Subject: Power cords for our rack customers

Hello,

We fit out server rooms and need a detachable mains cord that joins equipment with an IEC 60320 C14 inlet to the C13-type outlets of a rack strip or UPS. We use 500,000 a year and can pay 1.60 euro each, ex works.

Rating is 10 A at 250 V, in dry rooms up to 35 °C. No pin may pass 70 °C, and the earth path may have 0.1 ohm at most. The cord must reach 1.4 m. Beyond 1.8 m, the slack blocks our airflow. It may weigh up to 160 g. Outlets sit close together, so neither end may exceed 32 x 24 mm across or 75 mm in length, including any part that guards the cord against kinking.

The faces are fixed by the standard:
- Male end: line and neutral pins 14 mm apart, earth midway and 4 mm off their line. Pins are 2 x 4 mm, 11.5 to 13 mm high, earth 15 to 15.5 mm. They stand in a recess of 24 to 24.5 by 16 to 16.5 mm, 16 to 17 mm deep.
- Female end: 22.5 to 23 by 15.3 to 15.8 mm, at least 18 mm long.
- Two corners on the earth side are bevelled, so that it fits one way up only.

Our outlets and inlets have nothing to lock on to. Each end must still hold by itself, and come out by hand with 10 to 50 N. Earth must make first and break last.

Technicians pull on the cord, so allow for 60 N. If something inside does give, earth must be the last to go. No finger may reach a live part, even half plugged in. Nobody should be able to open or rewire the ends. Plastic round live parts must be V-0.

Please deliver each cord coiled and tied.

Regards,
Purchasing, rack systems

**Design reasoning**

## What the brief loads

- **Current:** 10 A through line and neutral; earth carries it only in a fault.
- **Hold:** a 160 g cord hanging from one end pulls with 1.6 N. The 10 N minimum withdrawal force is the harder demand.
- **Pins:** I put the whole 50 N withdrawal limit on one pin, in case the others slip free.
- **Cord:** 60 N must go from the jacket into the body, past the wire joints.

The standard fixes both faces. Open are the cord, what is rigid and what is soft, how the contacts spring, and how the ends are closed for good.

## Main choices

| Question | Taken | Rejected, and why |
|---|---|---|
| Copper | 3 x 0.75 mm², allowed at 10 A under 2 m | 1.5 mm² adds 3 x 0.75 x 1550 mm³ x 0.00896 g/mm³ = 31 g and breaks the 160 g limit. 1.0 mm² adds 10 g, or 5 t of copper a year, which would eat into the price |
| Closing the ends | Soft PVC moulded over the wire joints and the cord | Welded shells must clamp the cord with 60 / (2 x 0.3) = 100 N, under which a PVC jacket creeps, and need a separate flex relief |
| Male shroud | Rigid, in one piece with the pin carrier | In soft PVC, 1% scatter in shrinkage is 0.24 mm on the recess width, against a tolerance of ±0.25 mm, of which the draft already takes 0.14 mm |
| Shelter for the contacts | Box in two halves, closed on the cores | A one-piece box loaded from behind needs openings of at least 3.5 x 5.2 = 18 mm². A core fills 3.8 mm² of that, and melt enters through the rest |
| Pins | Cold formed from wire | Turning and milling from 4.6 mm bar cuts away over half the brass, more than 2 t a year |

## A cord as slim as its walls allow

Each core is 1 mm of copper with 0.6 mm of insulation, so 2.2 mm. Three lie in a 4.74 mm circle; a 0.8 mm sheath brings the cord to 6.4 mm. At about 0.026 ohm/m, line and neutral lose 2 x 1.55 x 0.026 x 10² = 8 W, spread over the length.

## Male end: pins in a rigid floor

The recess is 24.25 x 16.3 mm halfway down and 16.5 mm deep. The shroud is 28.7 x 20.8 mm outside, with walls of about 2 mm.

Its floor is 3 mm thick. Each pin has a 4.6 mm collar, 1 mm long, in the middle of it. A 50 N pull bears on 16.6 - 8 = 8.6 mm², or 5.8 MPa.

The pins stand 12.25 mm high and the earth pin 15.25 mm, near the middle of their limits. So earth leads by 3 mm.

Behind the floor, two fins separate the wire joints. They are open above and below for the crimp tools. Two cheeks with 6 x 6 mm windows anchor the soft body: 60 / (2 x 6 x 1.2) = 4.2 MPa on the PVC, as draft thins the cheeks to 1.2 mm at the windows' rear edges.

## Female end: contacts that keep their spring

Each contact is bent from 0.5 mm strip. Two leaves, 3.7 mm wide, stand 1.1 mm apart, and a 2 mm pin spreads each by 0.45 mm. A leaf on a rigid root would press with about 15 N. The channel that carries it gives too, so I estimate 7 N, still to be tested. Bending at the root is then 7 x 7.4 / (3.7 x 0.5² / 6) = 336 MPa, or 394 MPa at the 8.2 N of the tightest limits, within a temper that yields at about 450 MPa.

Three contacts hold 3 x 2 x 7 x 0.3 = 12.6 N.

The contacts lie in a two-part box with 1.5 mm walls over the main pockets. Steps take the pins' push and pull, and side play lets a contact centre on its pin. Behind each crimp, a 2.0 mm throat squeezes the 2.2 mm core and keeps the melt out. At an assumed 20 MPa of melt, a roof across a 3.8 mm pocket sees 20 x 3.8² / (2 x 1.5²) = 64 MPa. The outer side walls, 4.4 mm high and propped at the joint, see up to 0.75 x 20 x 4.4² / 1.5² = 129 MPa, about all that PBT-GF30 bears, so they must be stiffened or the melt kept to a lower pressure.

The nose is 22.9 x 15.7 mm. At its sides it is only a 1 mm skin of PVC on the rigid box, so shrinkage matters little. Its 18.5 mm length lets it reach the floor of the deepest recess before its shoulder meets the shroud.

## Pull, bending and the earth core

PVC fuses with the PVC jacket. The shorter grip is in the female end: 60 / (π x 6.4 x 26.5) = 0.11 MPa. The earth core is laid in a bow. In the male end it is 12.3 mm long against 11.5 mm for the others, in the female end 11.4 against 10.3 mm, so a slipping jacket strains it last.

Each end runs out in a cone from 14 to 11 mm across. Its slots leave 1.1 mm of PVC on the jacket, so it bends gradually.

## Pieces at 500,000 cords a year

| Piece | Material | Process | What it asks of the shape |
|---|---|---|---|
| Pins, 3 | Brass C260, nickel plated | Cold formed | 2 x 4 mm blade has a 4.47 mm diagonal, within 4.6 mm wire |
| Pin holder | PBT-GF30 V-0 | Moulded round the pins | Draft along the pins; slides for the windows |
| Contacts, 3 | Phosphor bronze, pre-tinned | Progressive die | One thickness; inside bend radius of 1 mm, except in the crimp |
| Housing halves | PBT-GF30 V-0 | Two-plate moulding | Every pocket opens at the joint |
| Both bodies | Soft V-0 PVC, Shore A 75 | Overmoulding | Parting on the middle plane; slots widen outward |

Bought: H05VV-F 3G0.75 cable, 1.55 m, and two plastic-coated twist ties.

## Order of assembly

1. Cut and strip the cord.
2. Mould the holder round its pins, then crimp the conductors into them.
3. Crimp the contacts on the other end.
4. Lay them in the lower housing, add the upper one and heat stake its four pegs.
5. Bow the earth cores and mould both bodies.
6. Test polarity, continuity and insulation; coil and tie.

## Check against the brief

| Target | Verdict |
|---|---|
| 10 A, pins under 70 °C | To be tested. Estimate: 35 + 25 (cord) + up to 8 (contact) = 68 °C, uncoiled; if a pin passes 70 °C, the cord needs 1.0 mm² copper |
| 250 V | Not shown: creepage and clearances must be worked out against IEC 60320 |
| Earth path 0.1 ohm | Met by calculation: 1.55 x 0.026 = 0.040 ohm, about 0.045 with joints |
| 1.4 to 1.8 m | Met, 1.6 m |
| 160 g | Met, 139 g |
| 32 x 24 x 75 mm | Met: male end 28.7 x 20.8 x 64 mm, female 27.5 x 16.5 x 60 mm |
| Standard faces, one way up | Met, sizes above; pins 14 mm apart, earth 4 mm off, two corners bevelled on its side |
| 10 to 50 N withdrawal | To be tested on clean, dry pins; estimate 10.4 to 14.8 N at the female end over the tolerances of leaf gap and pin. The outlet's own contacts hold the male end, with a force still to be measured |
| Earth first and last | Met, 3 mm lead, or 15 - 13 = 2 mm at the pins' limits |
| 60 N on the cord, earth last | To be tested; at most 4.2 MPa on the PVC, longer earth core |
| Finger safety | Met: contacts start 6.6 mm behind the face, past windows 2.6 mm wide, and line pins 4.25 mm inside the shroud, so at either end the nose has closed the recess before pin and contact touch |
| Can't be opened | Met, both ends moulded shut |
| V-0 | V-0 grades for the holder, housings and bodies, with the rating to be confirmed at the lower housing's thin spots, 0.8 mm at the rims and 0.3 mm between the flared tips' pockets and the joint's grooves; the cable's PVC is to be tested, and changed for a V-0 compound if it fails |
| Coiled and tied | Met, with two twist ties |
| 500,000 a year | Processes chosen for it; cavities and cycle times have yet to be worked out |
| 1.60 euro | Not costed, so pieces and labour must be priced before release; served by thin copper, formed pins, strip contacts and one-shot bodies |

Weak spots:
- The hold has little margin at its lower limit. With the widest leaf gap and the thinnest pin, a leaf presses with 7 x 0.375 / 0.45 = 5.8 N, and three contacts hold 3 x 2 x 5.8 x 0.3 = 10.4 N on pins wiped free of grease, as withdrawal force is measured. With oil on the pins (friction 0.17) it drops to about 7 N, or 5.9 N with the weakest leaves. That is below the target, but above the 1.6 N of a hanging cord. It stays open: to hold 10 N with oil, the weakest leaf must press with 10 / (3 x 2 x 0.17) = 9.8 N, which takes thicker strip and longer leaves, as the present ones would bend at 9.8 x 7.4 / (3.7 x 0.5² / 6) = 470 MPa and yield.
- The corner where the leaves fork yields locally on first use, so the leaf gap must be set to allow for it.
- A pin at the edge of its window clears the leaf's tip by only about 0.1 mm; the tolerances there must be added up.
- The housing walls thin to 1.1 mm beside the flared tips and to about 1 mm round the windows, so the first shots need checking there.
- The faces have no seal, so the cord is for dry rooms only.

design.py (build123d, millimetres) builds the pieces and their assembly, and ends with product, the parts list, where each made piece names the folder of its shop programs. Its other words: bodies: what moves as one, the first standing still; joins: how the copies of a body hold; cables: drawn only; order: each copy with the way it comes from, and how far; set: formed after fitting; in_place: wound, tied or threaded where it sits; yearly: how many are made in a year; spec: the ratings, loads, sizes and flows of such a product; tools: tool points with their payload.

FILE: design.py
"""C13 to C14 power cord, 10 A at 250 V, 1.6 m long, coiled and tied."""
from functools import cache
from math import cos, radians, sin, tan

from build123d import *


# Each end is built with its mating face at x = 0, the cord toward +x and the earth side toward +z. Its overmould parts on z = 0.
DRAFT, SLIDE_DRAFT, EDGE, PLAY = 1, 0.5, 0.5, 0.1

# IEC 60320 C13/C14 poles as (y, z); the connector is the plug's mirror image
POLE_PITCH, EARTH_OFFSET = 14, 4
POLE_Z = EARTH_OFFSET / 2
PLUG_POLES = {"line": (POLE_PITCH / 2, -POLE_Z), "neutral": (-POLE_PITCH / 2, -POLE_Z), "earth": (0, POLE_Z)}
CONNECTOR_POLES = {pole: (-y, z) for pole, (y, z) in PLUG_POLES.items()}

# Cord: H05VV-F 3G0.75, as IEC 60320 asks at 10 A, with a 0.8 sheath and 0.6 on each core
CORD_D = 6.4  # as slim as these walls allow
CORD_BORE, CORE_D, WIRE_D, LAY_R = 4.8, 2.2, 1, 1.3  # the strands are drawn as one wire
LAY_ANGLES = {"line": -30, "neutral": 210, "earth": 90}  # at the plug
JACKET_X = 33.5  # the jacket ends in the solid part of each body, well ahead of the flex relief
EARTH_BOW = (0, 3, 1.8)  # the earth core is the longest in each body, so that a slipping cord strains it last
CRIMP_L, BARE, SQUEEZED_D, SQUEEZE_RAMP = 3.5, 0.5, 0.9, 0.3  # stripped wire in a crimp, behind it, and its waist, 15% under the copper's section

# Flex reliefs
RELIEF_ROOT_D, RELIEF_TIP_D, RELIEF_EDGE, RELIEF_CROWN = 14, 11, 1.2, 0.2
SLOT_W, SLOT_FLOOR_D, SIDE_WEB, TOP_WEB, SLOT_LAP = 1.3, 8.6, 6, 2.5, 1.2

# Pin holder: a rigid shroud whose floor carries the pins; the recess is IEC 60320 C14, measured halfway down
RECESS_W, RECESS_H, RECESS_R, RECESS_BEVEL, RECESS_DEPTH = 24.25, 16.3, 2.8, 4.3, 16.5
SHROUD_W, SHROUD_H, SHROUD_R, SHROUD_BEVEL, SHROUD_L, BEVEL_R = 28.7, 20.8, 4.5, 5.5, 19.5, 1
FIN_T, FIN_H, FIN_L, SILL_L = 1.4, 11, 6, 0.8  # the sills keep 5 of creepage from the barrels out along the seam
CHEEK_Y, CHEEK_L, KEY_X, KEY_SIDE = 9.9, 14, 26.5, 6  # the plug body keys through a window in each cheek

# Plug body
GRIP_W, GRIP_H, GRIP_R, GRIP_END = 23.5, 15, 1.2, 40
PANEL_X, PANEL_L, PANEL_W, PANEL_DEPTH = 32.5, 12, 17.5, 0.6
RIB_COUNT, RIB_PITCH, RIB_W, RIB_L = 4, 2.6, 1.2, 14.5
PLUG_L, PLUG_SLOTS = 64, (47, 53.5, 60)

# Pins, IEC 60320 C14, with their heights above the recess floor in the middle of the standard's limits
PIN_T, PIN_W, PIN_HEIGHT, EARTH_HEIGHT, TIP_L, TIP_D = 2, 4, 12.25, 15.25, 2, 0.9
COLLAR_D, COLLAR_L, BARREL_D, BARREL_L, CRIMPED_D = 4.6, 1, 2.6, 5.5, 2.4
COLLAR_X = (RECESS_DEPTH + SHROUD_L - COLLAR_L) / 2  # buried in the floor, the collar takes the pin's push and pull
BARREL_END = COLLAR_X + COLLAR_L + BARREL_L

# Connector body; the nose is IEC 60320 C13
NOSE_W, NOSE_H, NOSE_R, NOSE_BEVEL, NOSE_L = 22.9, 15.7, 3, 4.5, 18.5
MOUTH_W, MOUTH_H, MOUTH_LEAD = 3, 5.4, 0.2
SHOULDER_W, SHOULDER_H, SHOULDER_END, WAIST_R = 27.5, 16.5, 22, 3
WAIST_ROWS = ((SHOULDER_END, SHOULDER_W, SHOULDER_H), (25, 26, 16.2), (30, 21.5, 15.5), (36, 16.5, 14))  # x, width, height
BEAD_X, BEAD_L, BEAD_W, BEAD_H, BEAD_R = 37, 4.5, 20, 16, 2
LABEL_X, LABEL_L, LABEL_W, LABEL_FLOOR = 27, 8, 11.5, 7.1
STEADY_X, STEADY_D = 16.5, 1.6  # left by the mould pin that steadies the housing
CONNECTOR_L, CONNECTOR_SLOTS = 60, (42, 45.5, 49, 52.5, 56)

# Spring contact, about the axis of its pin. The leaves stand 1.1 +-0.1 apart, and a pin spreads each by 0.45 against 7 N
# (5.8 to 8.2 N at the limits), so that three contacts hold 10 N or more
STRIP_T, BEND_R, CHANNEL_W, TAIL_H = 0.5, 1, 3.5, 2
BOX_X, BOX_END, CRIMP_X = 15.3, 18.5, 20.5
LEAF_W, LEAF_ROOT, LEAF_L, LEAF_ANGLE, FLARE_L, FLARE_ANGLE = 3.7, 1.2, 6.2, 6.8, 1.3, 25
CRIMP_D = 2.05  # the tail's 2.7 mm2 of strip roll once round the squeezed wire, on an inner radius of 0.9 x the strip
CONTACT_END = CRIMP_X + CRIMP_L
BASE_Z = -POLE_Z - CRIMP_D / 2  # the crimp lies on the housing's joint
BOX_H, CONTACT_WIRE = STRIP_T + BEND_R + LEAF_W, Pos(CONTACT_END + BARE, 0, -POLE_Z)

# Contact housing; the steps between its pockets take the push and pull of a pin, and leave each contact free to centre on it
HOUSING_X, HOUSING_END, WALL, CLEAR = 1.5, 26, 1.5, 0.15
WINDOW_W, WINDOW_H, WINDOW_WALL, WINDOW_END, FLARE_W, FLARE_END = 2.6, 4.8, 1, 6.4, 4.6, 8
POCKET_W = CHANNEL_W + 2 * CLEAR
DEEP, SHALLOW, BED = WINDOW_H / 2 + POLE_Z, WINDOW_H / 2 - POLE_Z, CRIMP_D / 2 + PLAY
POCKETS = (  # from, to, width, depth on the pin's side of the joint, depth on the other side
    (0, BOX_X, WINDOW_W, DEEP, SHALLOW),
    (WINDOW_END, FLARE_END, FLARE_W, DEEP, 0),
    (WINDOW_END, BOX_END + CLEAR, POCKET_W, DEEP, 0),
    (BOX_X - PLAY, CRIMP_X, POCKET_W, BED, BED),
    (BOX_END, CONTACT_END + 2 * CLEAR, CRIMP_D + 2 * CLEAR, BED, BED),
)
THROAT_D = CORE_D - 2 * PLAY  # behind each crimp the halves squeeze the core's insulation, which shuts the melt out
PLATE_T, PLATE_W, TUNNEL_R = BED + WALL, POLE_PITCH + POCKET_W + 2 * WALL, 1.2
RIM_T, RIM_LEAD = 0.8, 0.3  # the lower half's rims cover the joint, and prop its side walls on the upper half
TONGUE_X, TONGUE_L, TONGUE_W, TONGUE_H, TONGUE_PLAY = 10, 10.5, 1.8, 1, 0.02  # a tongue between the poles carries that load back into the lower half
PEG_D, HEAD_D, HEAD_H = 1.5, 2.6, 0.7
PEGS = [(x, side * y) for x, y in ((3.2, 2.7), (23.5, 3.5)) for side in (-1, 1)]

# Gate of the housing's halves; the stub that it leaves is buried in the body
HOUSING_GATE, GATE_W, GATE_DEPTH, GATE_STUB = (HOUSING_X, POLE_PITCH / 4, 0), 2, 0.8, 0.1

PLUG_ROLL, CONNECTOR_ROLL = 186, 124
PLUG = Pos(-110, -54, 12.2) * Rot(Z=72) * Rot(Y=3) * Rot(X=PLUG_ROLL)
CONNECTOR = Pos(17.5, -99, 38.7) * Rot(Z=62.5) * Rot(Y=14) * Rot(X=CONNECTOR_ROLL)
BUNDLE, TIE_D, TWIST_L, TWIST_R = CORD_D + PLAY, 1.2, 3, 0.7  # the four strands lie in a square under each tie
TIE_R, TIE_ROLL = (BUNDLE + TIE_D) / 2, 22
TIE_Z = BUNDLE / 2 * (cos(radians(TIE_ROLL)) + sin(radians(TIE_ROLL))) + TIE_R + TIE_D / 2
TIES = (Pos(2, 69, TIE_Z) * Rot(Z=-15) * Rot(X=-TIE_ROLL), Pos(42, 41, TIE_Z) * Rot(Z=-55) * Rot(X=-TIE_ROLL))
TAILS = (((-3, 8.5, 8), (-7, 4, 7.5), (-14, -0.5, 6.5), (-25, -2.5, 5.5)),
         ((0, 9.5, 9.5), (-3.5, 8, 9.5), (-11, 5, 9), (-19, 2.5, 8), (-33, -1.5, 6), (-35.5, -5.5, 4.5)))
TURNS = (  # each turn's points on its way to the ties, and its corner under them: outward, upward
    (((-80.5, 29.5, 4.5), (-54.5, 64.5, 5), (-26, 76, 8.5)), (1, 1)),
    (((55.5, 15, 13), (54.5, -30.5, 13), (37.5, -65, 14), (19.5, -81.5, 14.5), (-2.5, -83, 15.5),
      (-26.5, -66.5, 15), (-44.5, -39, 12.5), (-53.5, -6.5, 12), (-48.5, 33, 9.5), (-22.5, 63.5, 8)), (-1, -1)),
    (((52, 12.5, 4.5), (51.5, -25.5, 4.5), (26, -49.5, 4), (-0.5, -52.5, 3.5),
      (-26, -39, 5), (-48.5, -14, 5.5), (-52.5, 29, 3.5), (-28.5, 67, 4.5)), (1, -1)),
    (((57, 19, 6), (61, -13, 7.5), (47, -48.5, 4.5), (22, -74.5, 5), (0, -79, 4),
      (-24.5, -69.5, 4), (-47.5, -40, 4.5), (-63, 1.5, 5), (-60.5, 35, 3.5), (-32.5, 68, 10.5)), (-1, 1)),
)
LAST_POINT = (50, 2, 13.5)

FROM_LEFT = (Align.MIN, Align.CENTER)


def spot(end, x=0, y=0, z=0):
    return (end * Pos(x, y, z)).position


def way(end, x=0, y=0, z=0):
    return spot(end, x, y, z) - end.position


def polar(radius, angle):
    return radius * cos(radians(angle)), radius * sin(radians(angle))


def rod(d, start, end):
    return Solid.make_cylinder(d / 2, end - start, Plane.YZ.offset(start))


def strand(path, d, bore=0):
    with BuildPart() as part:
        with BuildSketch(Plane(path @ 0, z_dir=path % 0)):
            Circle(d / 2)
            if bore:
                Circle(bore / 2, mode=Mode.SUBTRACT)
        sweep(path=path)
    return part.part


def outline(width, height, radius, bevel=0, draft=DRAFT):
    """A section across an end: its sides lean in from the parting, and the corners on the earth side may be bevelled."""
    w, h, lean = width / 2, height / 2, tan(radians(draft))
    top = [(w - lean * (h - bevel), h - bevel), (w - bevel, h)] if bevel else [(w - lean * h, h)]
    right = [(w - lean * h, -h), (w, 0), *top]
    with BuildSketch() as section:
        Polygon(*right, *[(-y, z) for y, z in reversed(right)], align=None)
        fillet([corner for corner in section.vertices() if corner.Y > 0], BEVEL_R if bevel else radius)
        fillet(section.vertices().group_by(Axis.Y)[0], radius)
    return section.sketch


def slab(start, end, draft=DRAFT, reach=SHROUD_W):
    """All between two faces across x that lean in from the parting."""
    lean = reach * tan(radians(draft))
    with BuildPart() as part:
        with BuildSketch(Plane.XZ):
            Polygon((start, 0), (start + lean, -reach), (end - lean, -reach), (end, 0), (end - lean, reach), (start + lean, reach), align=None)
        extrude(amount=reach, both=True)
    return part.part


def bar(section, start, end):
    """A section from start to end, with round edges at both ends and a drafted rear face."""
    with BuildPart() as part:
        with BuildSketch(Plane.YZ.offset(start)):
            add(section)
        extrude(amount=end - start + PLAY)
        fillet(part.faces().filter_by(Axis.X).edges(), EDGE)
        add(slab(start - EDGE, end), mode=Mode.INTERSECT)
    return part.part


def flex_relief(start, end, slots, staggered=False):
    """A cone whose slots lie by turns above and below, and at both sides; or, staggered, by turns left and right."""
    with BuildPart() as part:
        with BuildSketch() as half:
            Polygon((start, 0), (end, 0), (end - RELIEF_CROWN, RELIEF_TIP_D / 2), (start, RELIEF_ROOT_D / 2), align=None)
            fillet(half.vertices().sort_by(Axis.X)[-2], RELIEF_EDGE)
        revolve(axis=Axis.X)
        for k, x in enumerate(slots):
            with BuildPart(mode=Mode.SUBTRACT):
                add(slab(x - SLOT_W / 2, x + SLOT_W / 2, -2 * DRAFT))
                add(rod(SLOT_FLOOR_D, start, end), mode=Mode.SUBTRACT)
                if staggered:
                    split(bisect_by=Plane((x, 0), z_dir=(0, (-1) ** k, 0)).offset(-SLOT_LAP))
                else:
                    Box(2 * end, *((TOP_WEB, RELIEF_ROOT_D) if k % 2 else (RELIEF_ROOT_D, SIDE_WEB)), mode=Mode.SUBTRACT)
    return part.part


# The cord and its ties

@cache
def cord_axis(lengths=12):
    points = [spot(PLUG, PLUG_L)]
    for loose, (out, up) in TURNS:
        points += [*map(Vector, loose), *[spot(tie, 0, out * BUNDLE / 2, up * BUNDLE / 2) for tie in TIES]]
    points += [Vector(LAST_POINT), spot(CONNECTOR, CONNECTOR_L)]
    coil = Edge.make_spline(points, [way(PLUG, 1), way(CONNECTOR, -1)], scale=False)
    return Wire([Edge.make_line(spot(PLUG, JACKET_X), points[0]),
                 *[coil.trim(k / lengths, (k + 1) / lengths) for k in range(lengths)],
                 Edge.make_line(points[-1], spot(CONNECTOR, JACKET_X))])


def make_jacket():
    return strand(cord_axis(), CORD_D, CORD_BORE)


def fan(pole, start, angle):
    """The points that a core passes, heading along x, on its way to its place in the jacket."""
    jacket = Vector(JACKET_X, *polar(LAY_R, angle))
    return [start, (start + jacket) / 2 + EARTH_BOW, jacket] if pole == "earth" else [start, jacket]


def plug_fan(pole):
    return fan(pole, Vector(BARREL_END + BARE, *PLUG_POLES[pole]), LAY_ANGLES[pole])


def connector_fan(pole):
    return fan(pole, Vector(HOUSING_END, CONNECTOR_POLES[pole][0]), 180 - LAY_ANGLES[pole])


def fanned_core(points):
    """An S of two arcs from each point to the next."""
    arcs = [Edge.make_tangent_arc(end, (heading, 0, 0), (a + b) / 2) for a, b in zip(points, points[1:]) for end, heading in ((a, 1), (b, -1))]
    return strand(Wire(arcs), CORE_D)


def core_run(pole, steps=200):
    """One insulated core, from its pin through the whole jacket to its contact"""
    axis = cord_axis()
    run = [(spot(PLUG, *point), way(PLUG, 1)) for point in plug_fan(pole)[:-1]]
    for t in (k / steps for k in range(steps + 1)):
        across = Plane(axis @ t, x_dir=Vector(0, 0, 1).cross(axis % t), z_dir=axis % t)
        run.append((across.from_local_coords(polar(LAY_R, LAY_ANGLES[pole] + PLUG_ROLL * (1 - t) - CONNECTOR_ROLL * t)), axis % t))
    run += [(spot(CONNECTOR, *point), way(CONNECTOR, -1)) for point in (*connector_fan(pole)[-2::-1], spot(contact_place(pole) * CONTACT_WIRE))]
    return [["cord", *station] for station in run]


def make_conductor_end():
    """The stripped end of a core, with the waist that its crimp squeezes; the insulation begins at x = 0"""
    tip, r, waist = -CRIMP_L - BARE, WIRE_D / 2, SQUEEZED_D / 2
    with BuildPart() as part:
        with BuildSketch():
            Polygon((tip, 0), (0, 0), (0, r), (-BARE - SQUEEZE_RAMP, r), (-BARE - 2 * SQUEEZE_RAMP, waist),
                    (tip + 2 * SQUEEZE_RAMP, waist), (tip + SQUEEZE_RAMP, r), (tip, r), align=None)
        revolve(axis=Axis.X)
    return part.part


def cord_end(end):
    """The jacket in a body, and the room that the melt doesn't reach where the cores close up before it."""
    return [rod(CORD_D, JACKET_X, end), rod(2 * LAY_R, JACKET_X - LAY_R, JACKET_X)]


def make_tie(tails=((), ())):
    """One wire round the four strands, twisted shut on its outer side; drawn as a closed loop with two ends"""
    corner = Vector(0, BUNDLE / 2, BUNDLE / 2)
    twist = Plane(corner, x_dir=(0, -1, 1), z_dir=corner).offset(TIE_R)
    with BuildSketch(Plane.YZ) as loop:
        RectangleRounded(BUNDLE + 2 * TIE_R, BUNDLE + 2 * TIE_R, TIE_R)
    with BuildPart() as part:
        add(strand(loop.sketch.wire(), TIE_D))
        for side, tail in enumerate(tails):
            points = [twist.from_local_coords((*polar(TWIST_R, 180 * side + 45 * k), TWIST_L * k / 6)) for k in range(7)]
            add(strand(Edge.make_spline([*points, *map(Vector, tail)]), TIE_D - PLAY))
    return part.part


# The plug

def solid_pin(height):
    """Blade, collar and barrel; the collar begins at x = 0."""
    tip = RECESS_DEPTH - height - COLLAR_X
    with BuildPart() as part:
        with BuildSketch():
            Polygon((tip, 0), (0, 0), (0, COLLAR_D / 2), (tip + TIP_L, COLLAR_D / 2), (tip, TIP_D / 2), align=None)
        revolve(axis=Axis.X)
        Box(-2 * tip, PIN_T, PIN_W, mode=Mode.INTERSECT)
        add([rod(COLLAR_D, 0, COLLAR_L), rod(BARREL_D, COLLAR_L, COLLAR_L + BARREL_L)])
    return part.part


def make_pin(height=PIN_HEIGHT):
    """With the end of its barrel crimped on the conductor."""
    end = COLLAR_L + BARREL_L
    with BuildPart() as part:
        add(solid_pin(height))
        split(bisect_by=Plane.YZ.offset(end - CRIMP_L), keep=Keep.BOTTOM)
        add(rod(CRIMPED_D, end - CRIMP_L, end))
        with Locations((end + BARE, 0)):
            add(make_conductor_end(), mode=Mode.SUBTRACT)
    return part.part


def make_earth_pin():
    return make_pin(EARTH_HEIGHT)


def pin_place(pole):
    return Pos(COLLAR_X, *PLUG_POLES[pole])


def placed_pins(pin):
    return [pin_place(pole) * pin(EARTH_HEIGHT if pole == "earth" else PIN_HEIGHT) for pole in PLUG_POLES]


def recess():
    """The room in the shroud, with a lead-in round its mouth."""
    with BuildSketch(Plane.YZ.offset(RECESS_DEPTH / 2)) as middle:
        add(outline(RECESS_W, RECESS_H, RECESS_R, RECESS_BEVEL, draft=0))
    with BuildPart() as part:
        extrude(middle.sketch, RECESS_DEPTH / 2, taper=SLIDE_DRAFT)
        extrude(middle.sketch, EDGE - RECESS_DEPTH / 2, taper=-SLIDE_DRAFT)
        extrude(part.faces().sort_by(Axis.X)[0], EDGE, taper=-45)
    return part.part


def key_window(side, reach=FIN_T):
    """The window in one cheek, from the cheek's inner face outward."""
    with BuildPart() as part:
        with BuildSketch(Plane((KEY_X, side * (CHEEK_Y - FIN_T / 2)), x_dir=(1, 0, 0), z_dir=(0, side, 0))):
            RectangleRounded(KEY_SIDE, KEY_SIDE, EDGE)
        extrude(amount=reach, taper=-DRAFT)
    return part.part


def shroud():
    with BuildPart() as part:
        with BuildSketch(Plane.YZ.offset(SHROUD_L)):
            add(outline(SHROUD_W, SHROUD_H, SHROUD_R, SHROUD_BEVEL, draft=0))
        extrude(amount=-SHROUD_L, taper=SLIDE_DRAFT)
        fillet(part.faces().filter_by(Axis.X).edges(), EDGE)
    return part.part


@cache
def make_pin_holder():
    """The shroud, moulded round the pins. Behind it, fins keep the crimps apart, cheeks anchor the plug body, and sills run from cheek to cheek."""
    with BuildPart() as part:
        add(shroud())
        for pitch, length in ((POLE_PITCH / 2, FIN_L), (2 * CHEEK_Y, CHEEK_L)):
            with BuildSketch(Plane.YZ.offset(SHROUD_L)):
                with GridLocations(pitch, 0, 2, 1):
                    RectangleRounded(FIN_T, FIN_H, EDGE)
            extrude(amount=length, taper=SLIDE_DRAFT)
        with BuildSketch(Plane.YZ.offset(SHROUD_L)):
            with GridLocations(0, FIN_H - FIN_T, 1, 2):
                Rectangle(2 * CHEEK_Y, FIN_T)
        extrude(amount=SILL_L, taper=SLIDE_DRAFT)
        add([recess(), key_window(1), key_window(-1), *placed_pins(solid_pin)], mode=Mode.SUBTRACT)
    return part.part


@cache
def plug_insert():
    """All that the plug body is moulded over."""
    with BuildPart() as part:
        add([make_pin_holder(), *placed_pins(make_pin), *cord_end(PLUG_L)])
        for points in map(plug_fan, PLUG_POLES):
            add([Pos(points[0]) * make_conductor_end(), fanned_core(points)])
    return part.part


@cache
def plug_outside():
    with BuildPart() as part:
        add(bar(outline(GRIP_W, GRIP_H, GRIP_R), RECESS_DEPTH, GRIP_END))
        split(bisect_by=Plane.YZ.offset(SHROUD_L))
        with BuildSketch(Plane.XY.offset(-GRIP_H / 2)):
            with Locations((PANEL_X, 0)):
                RectangleRounded(PANEL_L, PANEL_W, EDGE)
                with GridLocations(RIB_PITCH, 0, RIB_COUNT, 1):
                    SlotOverall(RIB_L, RIB_W, rotation=90, mode=Mode.SUBTRACT)
        panel = extrude(amount=PANEL_DEPTH, mode=Mode.SUBTRACT)
        mirror(panel, Plane.XY, mode=Mode.SUBTRACT)  # the panel on the earth side
        add(flex_relief(GRIP_END - EDGE, PLUG_L, PLUG_SLOTS))
    return part.part


def make_plug_body():
    with BuildPart() as part:
        add(plug_outside())
        add(plug_insert(), mode=Mode.SUBTRACT)
    return part.part


# The connector

def channel(x, height, width=CHANNEL_W, radius=BEND_R + STRIP_T, wall=STRIP_T):
    """The contact's U at x."""
    with BuildSketch(Plane.YZ.offset(x)) as section:
        with Locations((0, BASE_Z + BOX_H)):
            RectangleRounded(width, 2 * BOX_H, radius)
            RectangleRounded(width - 2 * wall, 2 * (BOX_H - wall), radius - wall, mode=Mode.SUBTRACT)
        with Locations((0, BASE_Z)):
            Rectangle(width, height, align=(Align.CENTER, Align.MIN), mode=Mode.INTERSECT)
    return section.sketch

@cache
def make_contact(crimped=True):
    """A channel with two flared leaves in front; its low tail is rolled round the conductor."""
    root = Vector(BOX_X, (CHANNEL_W - STRIP_T) / 2)
    knee = root - (LEAF_ROOT, 0)
    throat = knee - polar(LEAF_L, LEAF_ANGLE)
    with BuildPart() as part:
        with BuildSketch(Plane.XY.offset(BASE_Z + BOX_H)):
            with BuildLine():
                FilletPolyline(root, knee, throat, throat - polar(FLARE_L, -FLARE_ANGLE), radius=BEND_R + STRIP_T / 2)
            trace(line_width=STRIP_T)
        extrude(amount=LEAF_W, dir=(0, 0, -1))
        mirror(about=Plane.XZ)
        extrude(channel(BOX_X, BOX_H), BOX_END - BOX_X)
        if crimped:
            loft([channel(BOX_END, TAIL_H), channel(CRIMP_X, CRIMP_D, CRIMP_D, CRIMP_D / 2 - PLAY, STRIP_T + PLAY)], ruled=True)
            add(Pos(Z=-POLE_Z) * rod(CRIMP_D, CRIMP_X, CONTACT_END))
            add(CONTACT_WIRE * make_conductor_end(), mode=Mode.SUBTRACT)
        else:
            extrude(channel(BOX_END, TAIL_H), CONTACT_END - BOX_END)
    return part.part

def contact_place(pole):
    return Pos(0, *CONNECTOR_POLES[pole]) * Rot(X=0 if pole == "earth" else 180)


@cache
def housing_outside(side):
    """A plate with a tunnel over each pin on its side of the joint: 1 above, -1 below. The upper plate lies between the lower one's rims."""
    with BuildPart() as part:
        with BuildSketch():
            with Locations((HOUSING_X, 0)):
                Rectangle(HOUSING_END - HOUSING_X, PLATE_W - 2 * RIM_T if side > 0 else PLATE_W, align=FROM_LEFT)
        extrude(amount=side * PLATE_T, taper=0 if side > 0 else DRAFT)
        if side < 0:
            out, inside = PLATE_W / 2, PLATE_W / 2 - RIM_T
            with BuildSketch(Plane.YZ.offset(HOUSING_X)):
                Polygon((inside, 0), (out, 0), (out, PLATE_T), (inside + RIM_LEAD, PLATE_T), (inside, PLATE_T - RIM_LEAD), align=None)
                mirror(about=Plane.YZ)
            extrude(amount=HOUSING_END - HOUSING_X)
        for y in [y for y, z in CONNECTOR_POLES.values() if z * side > 0]:
            with BuildPart() as tunnel:
                with BuildSketch():
                    with Locations((WINDOW_END - WALL, y)):
                        Rectangle(BOX_END + CLEAR - WINDOW_END + 2 * WALL, POCKET_W + 2 * WALL, align=FROM_LEFT)
                extrude(amount=side * (DEEP + WALL), taper=DRAFT)
                fillet(tunnel.faces().sort_by(Axis.Z)[::side][-1].edges().filter_by(Axis.X), TUNNEL_R)
            with BuildSketch():
                with Locations((HOUSING_X, y)):
                    Rectangle(WINDOW_END - HOUSING_X, WINDOW_W + 2 * WINDOW_WALL, align=FROM_LEFT)
            extrude(amount=side * (DEEP + WINDOW_WALL), taper=DRAFT)
    return part.part


def pegs(staked=True):
    """The upper half's pegs, with the heads that a hot tip forms under the lower half, or as moulded."""
    with BuildPart() as part:
        with BuildSketch():
            with Locations(PEGS):
                Circle(PEG_D / 2)
        extrude(amount=-PLATE_T - (0 if staked else 1.5 * PEG_D), taper=SLIDE_DRAFT)
        if staked:
            with Locations(*[(x, y, -PLATE_T - HEAD_H / 2) for x, y in PEGS]):
                Cylinder(HEAD_D / 2, HEAD_H)
    return part.part


def tongues(play=0):
    with BuildPart() as part:
        with BuildSketch():
            with Locations((TONGUE_X, 0)), GridLocations(0, POLE_PITCH / 2, 1, 2):
                RectangleRounded(TONGUE_L + 2 * play, TONGUE_W + 2 * play, EDGE)
        extrude(amount=-TONGUE_H - play, taper=SLIDE_DRAFT)
    return part.part


def make_housing(side, staked=True):
    """One half, with its share of every pocket; the upper one has pegs and tongues, the lower one their holes and grooves."""
    with BuildPart() as part:
        add(housing_outside(side))
        for y, z in CONNECTOR_POLES.values():
            for start, end, width, deep, shallow in POCKETS:
                if depth := deep if z * side > 0 else shallow:
                    with BuildSketch():
                        with Locations((start, y)):
                            Rectangle(end - start, width, align=FROM_LEFT)
                    extrude(amount=side * depth, taper=SLIDE_DRAFT, mode=Mode.SUBTRACT)
            add(Pos(0, y) * rod(THROAT_D, CONTACT_END, HOUSING_END), mode=Mode.SUBTRACT)
        if side > 0:
            add([pegs(staked), tongues()])
        else:
            add(tongues(TONGUE_PLAY), mode=Mode.SUBTRACT)
            with Locations(PEGS):
                Hole(PEG_D / 2 + PLAY)
    return part.part


def make_upper_housing():
    return make_housing(1)


def make_lower_housing():
    return make_housing(-1)


@cache
def connector_insert():
    """All that the connector body is moulded over. The melt meets only the housing's outside: the cores fill its throats, and the mould shuts its windows."""
    with BuildPart() as part:
        add([housing_outside(1), housing_outside(-1), pegs(), *cord_end(CONNECTOR_L)])
        for points in map(connector_fan, CONNECTOR_POLES):
            add([Pos(points[0]) * rod(CORE_D, -WALL, 0), fanned_core(points)])
        with Locations(HOUSING_GATE):
            Box(2 * GATE_STUB, GATE_W, 2 * GATE_DEPTH)
    return part.part


def mouths():
    """The three slots that lead the pins to the windows; they end on the housing's drafted face."""
    with BuildPart() as part:
        with BuildSketch(Plane.YZ):
            with Locations(*CONNECTOR_POLES.values()):
                Rectangle(MOUTH_W + 2 * MOUTH_LEAD, MOUTH_H + 2 * MOUTH_LEAD)
        extrude(amount=MOUTH_LEAD, taper=45)
        extrude(part.faces().group_by(Axis.X)[-1], HOUSING_X)
        add([housing_outside(1), housing_outside(-1)], mode=Mode.SUBTRACT)
    return part.part


@cache
def connector_outside():
    with BuildPart() as part:
        for x, width, height in WAIST_ROWS:
            with BuildSketch(Plane.YZ.offset(x)):
                add(outline(width, height, WAIST_R, draft=1.5 * DRAFT))
        loft()
        extrude(part.faces().sort_by(Axis.X)[0], SHOULDER_END - NOSE_L + PLAY)
        fillet(part.edges().group_by(Axis.X)[0], EDGE)
        add(slab(NOSE_L, CONNECTOR_L), mode=Mode.INTERSECT)
        add(bar(outline(NOSE_W, NOSE_H, NOSE_R, NOSE_BEVEL), 0, SHOULDER_END))
        with BuildPart() as bead:
            with BuildSketch():
                with Locations((BEAD_X, 0)):
                    RectangleRounded(BEAD_L, BEAD_W, BEAD_R)
            extrude(amount=BEAD_H / 2, taper=DRAFT)
            fillet(bead.edges().group_by(Axis.Z)[-1], BEAD_R - EDGE)
            mirror(about=Plane.XY)
        with BuildSketch(Plane.XY.offset(LABEL_FLOOR)):
            with Locations((LABEL_X, 0)):
                RectangleRounded(LABEL_L, LABEL_W, EDGE)
        label = extrude(amount=SHOULDER_H / 2, mode=Mode.SUBTRACT)
        mirror(label, Plane.XY, mode=Mode.SUBTRACT)  # the label field on the flat side
        with Locations((STEADY_X, 0, NOSE_H / 2)):
            Hole(STEADY_D / 2, NOSE_H / 2 - DEEP - WALL)
        add(flex_relief(BEAD_X, CONNECTOR_L, CONNECTOR_SLOTS, staggered=True))
    return part.part


def make_connector_body():
    with BuildPart() as part:
        add(connector_outside())
        add([mouths(), connector_insert()], mode=Mode.SUBTRACT)
    return part.part


if __name__ == "__main__":
    pin, conductor_end = make_pin(), make_conductor_end()
    assembly = Compound(children=[
        Location() * make_jacket(),  # Jacket-1
        *[PLUG * Pos(plug_fan(pole)[0]) * conductor_end for pole in PLUG_POLES],  # Conductor end
        *[CONNECTOR * contact_place(pole) * CONTACT_WIRE * conductor_end for pole in CONNECTOR_POLES],  # Conductor end
        *[PLUG * pin_place(pole) * pin for pole in ("line", "neutral")],  # Pin
        PLUG * pin_place("earth") * make_earth_pin(),  # Earth pin-1
        PLUG * make_pin_holder(),  # Pin holder-1
        PLUG * make_plug_body(),  # Plug body-1
        *[CONNECTOR * contact_place(pole) * make_contact() for pole in CONNECTOR_POLES],  # Contact
        CONNECTOR * make_lower_housing(),  # Lower housing-1
        CONNECTOR * make_upper_housing(),  # Upper housing-1
        CONNECTOR * make_connector_body(),  # Connector body-1
        TIES[0] * make_tie(),  # Short tie-1
        TIES[1] * make_tie(TAILS),  # Long tie-1
    ])

PINS, CONTACTS = ["Pin-1", "Pin-2", "Earth pin-1"], ["Contact-1", "Contact-2", "Contact-3"]
ENDS, HOUSINGS = [f"Conductor end-{n}" for n in range(1, 7)], ["Lower housing-1", "Upper housing-1"]
CORE_COLOURS = {"line": "brown plastic", "neutral": "blue plastic", "earth": "#9cc41e plastic"}
BLACK = "#2b2b2d plastic"
product = {
    "name": "C13 to C14 power cord",
    "yearly": 500000,
    "pieces": {
        # Jacket, conductor ends and the three cores under "cables" are one bought cable, whose whole mass stands here
        "Jacket": {"bought": "mains cable H05VV-F 3G0.75, 1.55 m", "material": "PVC", "finish": BLACK, "grams": 96},
        "Conductor end": {"bought": "stranded conductor 0.75 mm2 of the cable, stripped", "material": "copper", "finish": "copper"},
        "Pin": {"folder": "pin", "material": "brass C260", "finish": "nickel", "set": True},
        "Earth pin": {"folder": "earth_pin", "material": "brass C260", "finish": "nickel", "set": True},
        "Pin holder": {"folder": "pin_holder", "material": "PBT-GF30 V0", "finish": BLACK},
        "Plug body": {"folder": "plug_body", "material": "PVC", "finish": BLACK},  # soft V-0 compound, Shore A 75
        "Contact": {"folder": "contact", "material": "phosphor bronze", "finish": "tin", "set": True},  # pre-tinned CuSn6 in the middle temper R500, which both springs and crimps
        "Lower housing": {"folder": "lower_housing", "material": "PBT-GF30 V0", "finish": "black plastic"},
        "Upper housing": {"folder": "upper_housing", "material": "PBT-GF30 V0", "finish": "black plastic", "set": True},
        "Connector body": {"folder": "connector_body", "material": "PVC", "finish": BLACK},  # soft V-0 compound, Shore A 75
        "Short tie": {"bought": "plastic-coated wire twist tie 1.2 x 60", "material": "PVC", "finish": BLACK, "grams": 0.2},  # soft steel wire in PVC
        "Long tie": {"bought": "plastic-coated wire twist tie 1.2 x 130", "material": "PVC", "finish": BLACK, "grams": 0.4},  # soft steel wire in PVC
    },
    "bodies": {"cord": []},  # cord and flex reliefs bend freely in use
    "cables": [{"d": CORE_D, "finish": colour, "through": core_run(pole)} for pole, colour in CORE_COLOURS.items()],
    "joins": [
        *[[terminal, end, "crimp"] for terminal, end in zip(PINS + CONTACTS, ENDS)],
        *[["Pin holder-1", pin, "overmould"] for pin in PINS],
        ["Upper housing-1", "Lower housing-1", "stake"],
        *[["Plug body-1", inside, "overmould"] for inside in ("Pin holder-1", *PINS, *ENDS[:3], "Jacket-1")],
        *[["Connector body-1", inside, "overmould"] for inside in (*HOUSINGS, "Jacket-1")],
        *[[tie, "Jacket-1", "tie"] for tie in ("Short tie-1", "Long tie-1")],
    ],
    "order": [
        {"group": "plug insert", "steps": [
            {"put": PINS},
            {"put": ["Pin holder-1"], "from": way(PLUG, -1), "travel": PLUG_L}]},  # injected round the pins where they stand
        {"put": ["Jacket-1", *ENDS]},  # cut and stripped straight, and coiled only before it is tied
        {"put": ["@plug insert"], "from": way(PLUG, -1), "travel": 15},  # the barrels are crimped after this, from above and below
        {"put": CONTACTS, "from": way(CONNECTOR, -1), "travel": 10},
        {"put": ["Lower housing-1"], "from": way(CONNECTOR, z=-1), "travel": 10},
        {"put": ["Upper housing-1"], "from": way(CONNECTOR, z=1), "travel": 6},  # the pegs are staked after this
        # the bodies aren't slid on: each is injected round its insert where it stands
        {"put": ["Plug body-1"], "from": way(PLUG, -1), "travel": PLUG_L},
        {"put": ["Connector body-1"], "from": way(CONNECTOR, -1), "travel": CONNECTOR_L},
        {"put": ["Short tie-1", "Long tie-1"], "in_place": "tied"},
    ],
    "spec": {
        "volts": 250, "watts": 2500, "grams": 139,  # the watts pass through, and the cord turns about 9 of them into heat
        "mates": [["Pin holder-1", "C14"], ["Connector body-1", "C13"]],  # the plug is sheet E, which has the C14 face
        "swap": {"pull": way(CONNECTOR, 1), "grip": "Connector body-1", "tools": False},  # no latch: the contacts' friction holds it
        "loads": [{"on": "Earth pin-1", "newtons": 50, "way": way(PLUG, -1)}],  # the greatest withdrawal force of IEC 60320, all on one pin
        "amps": {copy: 10 for copy in PINS + ENDS + CONTACTS},  # the earth path carries current only in a fault
        "live": {copy: 250 for copy in CONTACTS[:2]},  # line and neutral pins are live too, but only while an outlet covers them
    },
}
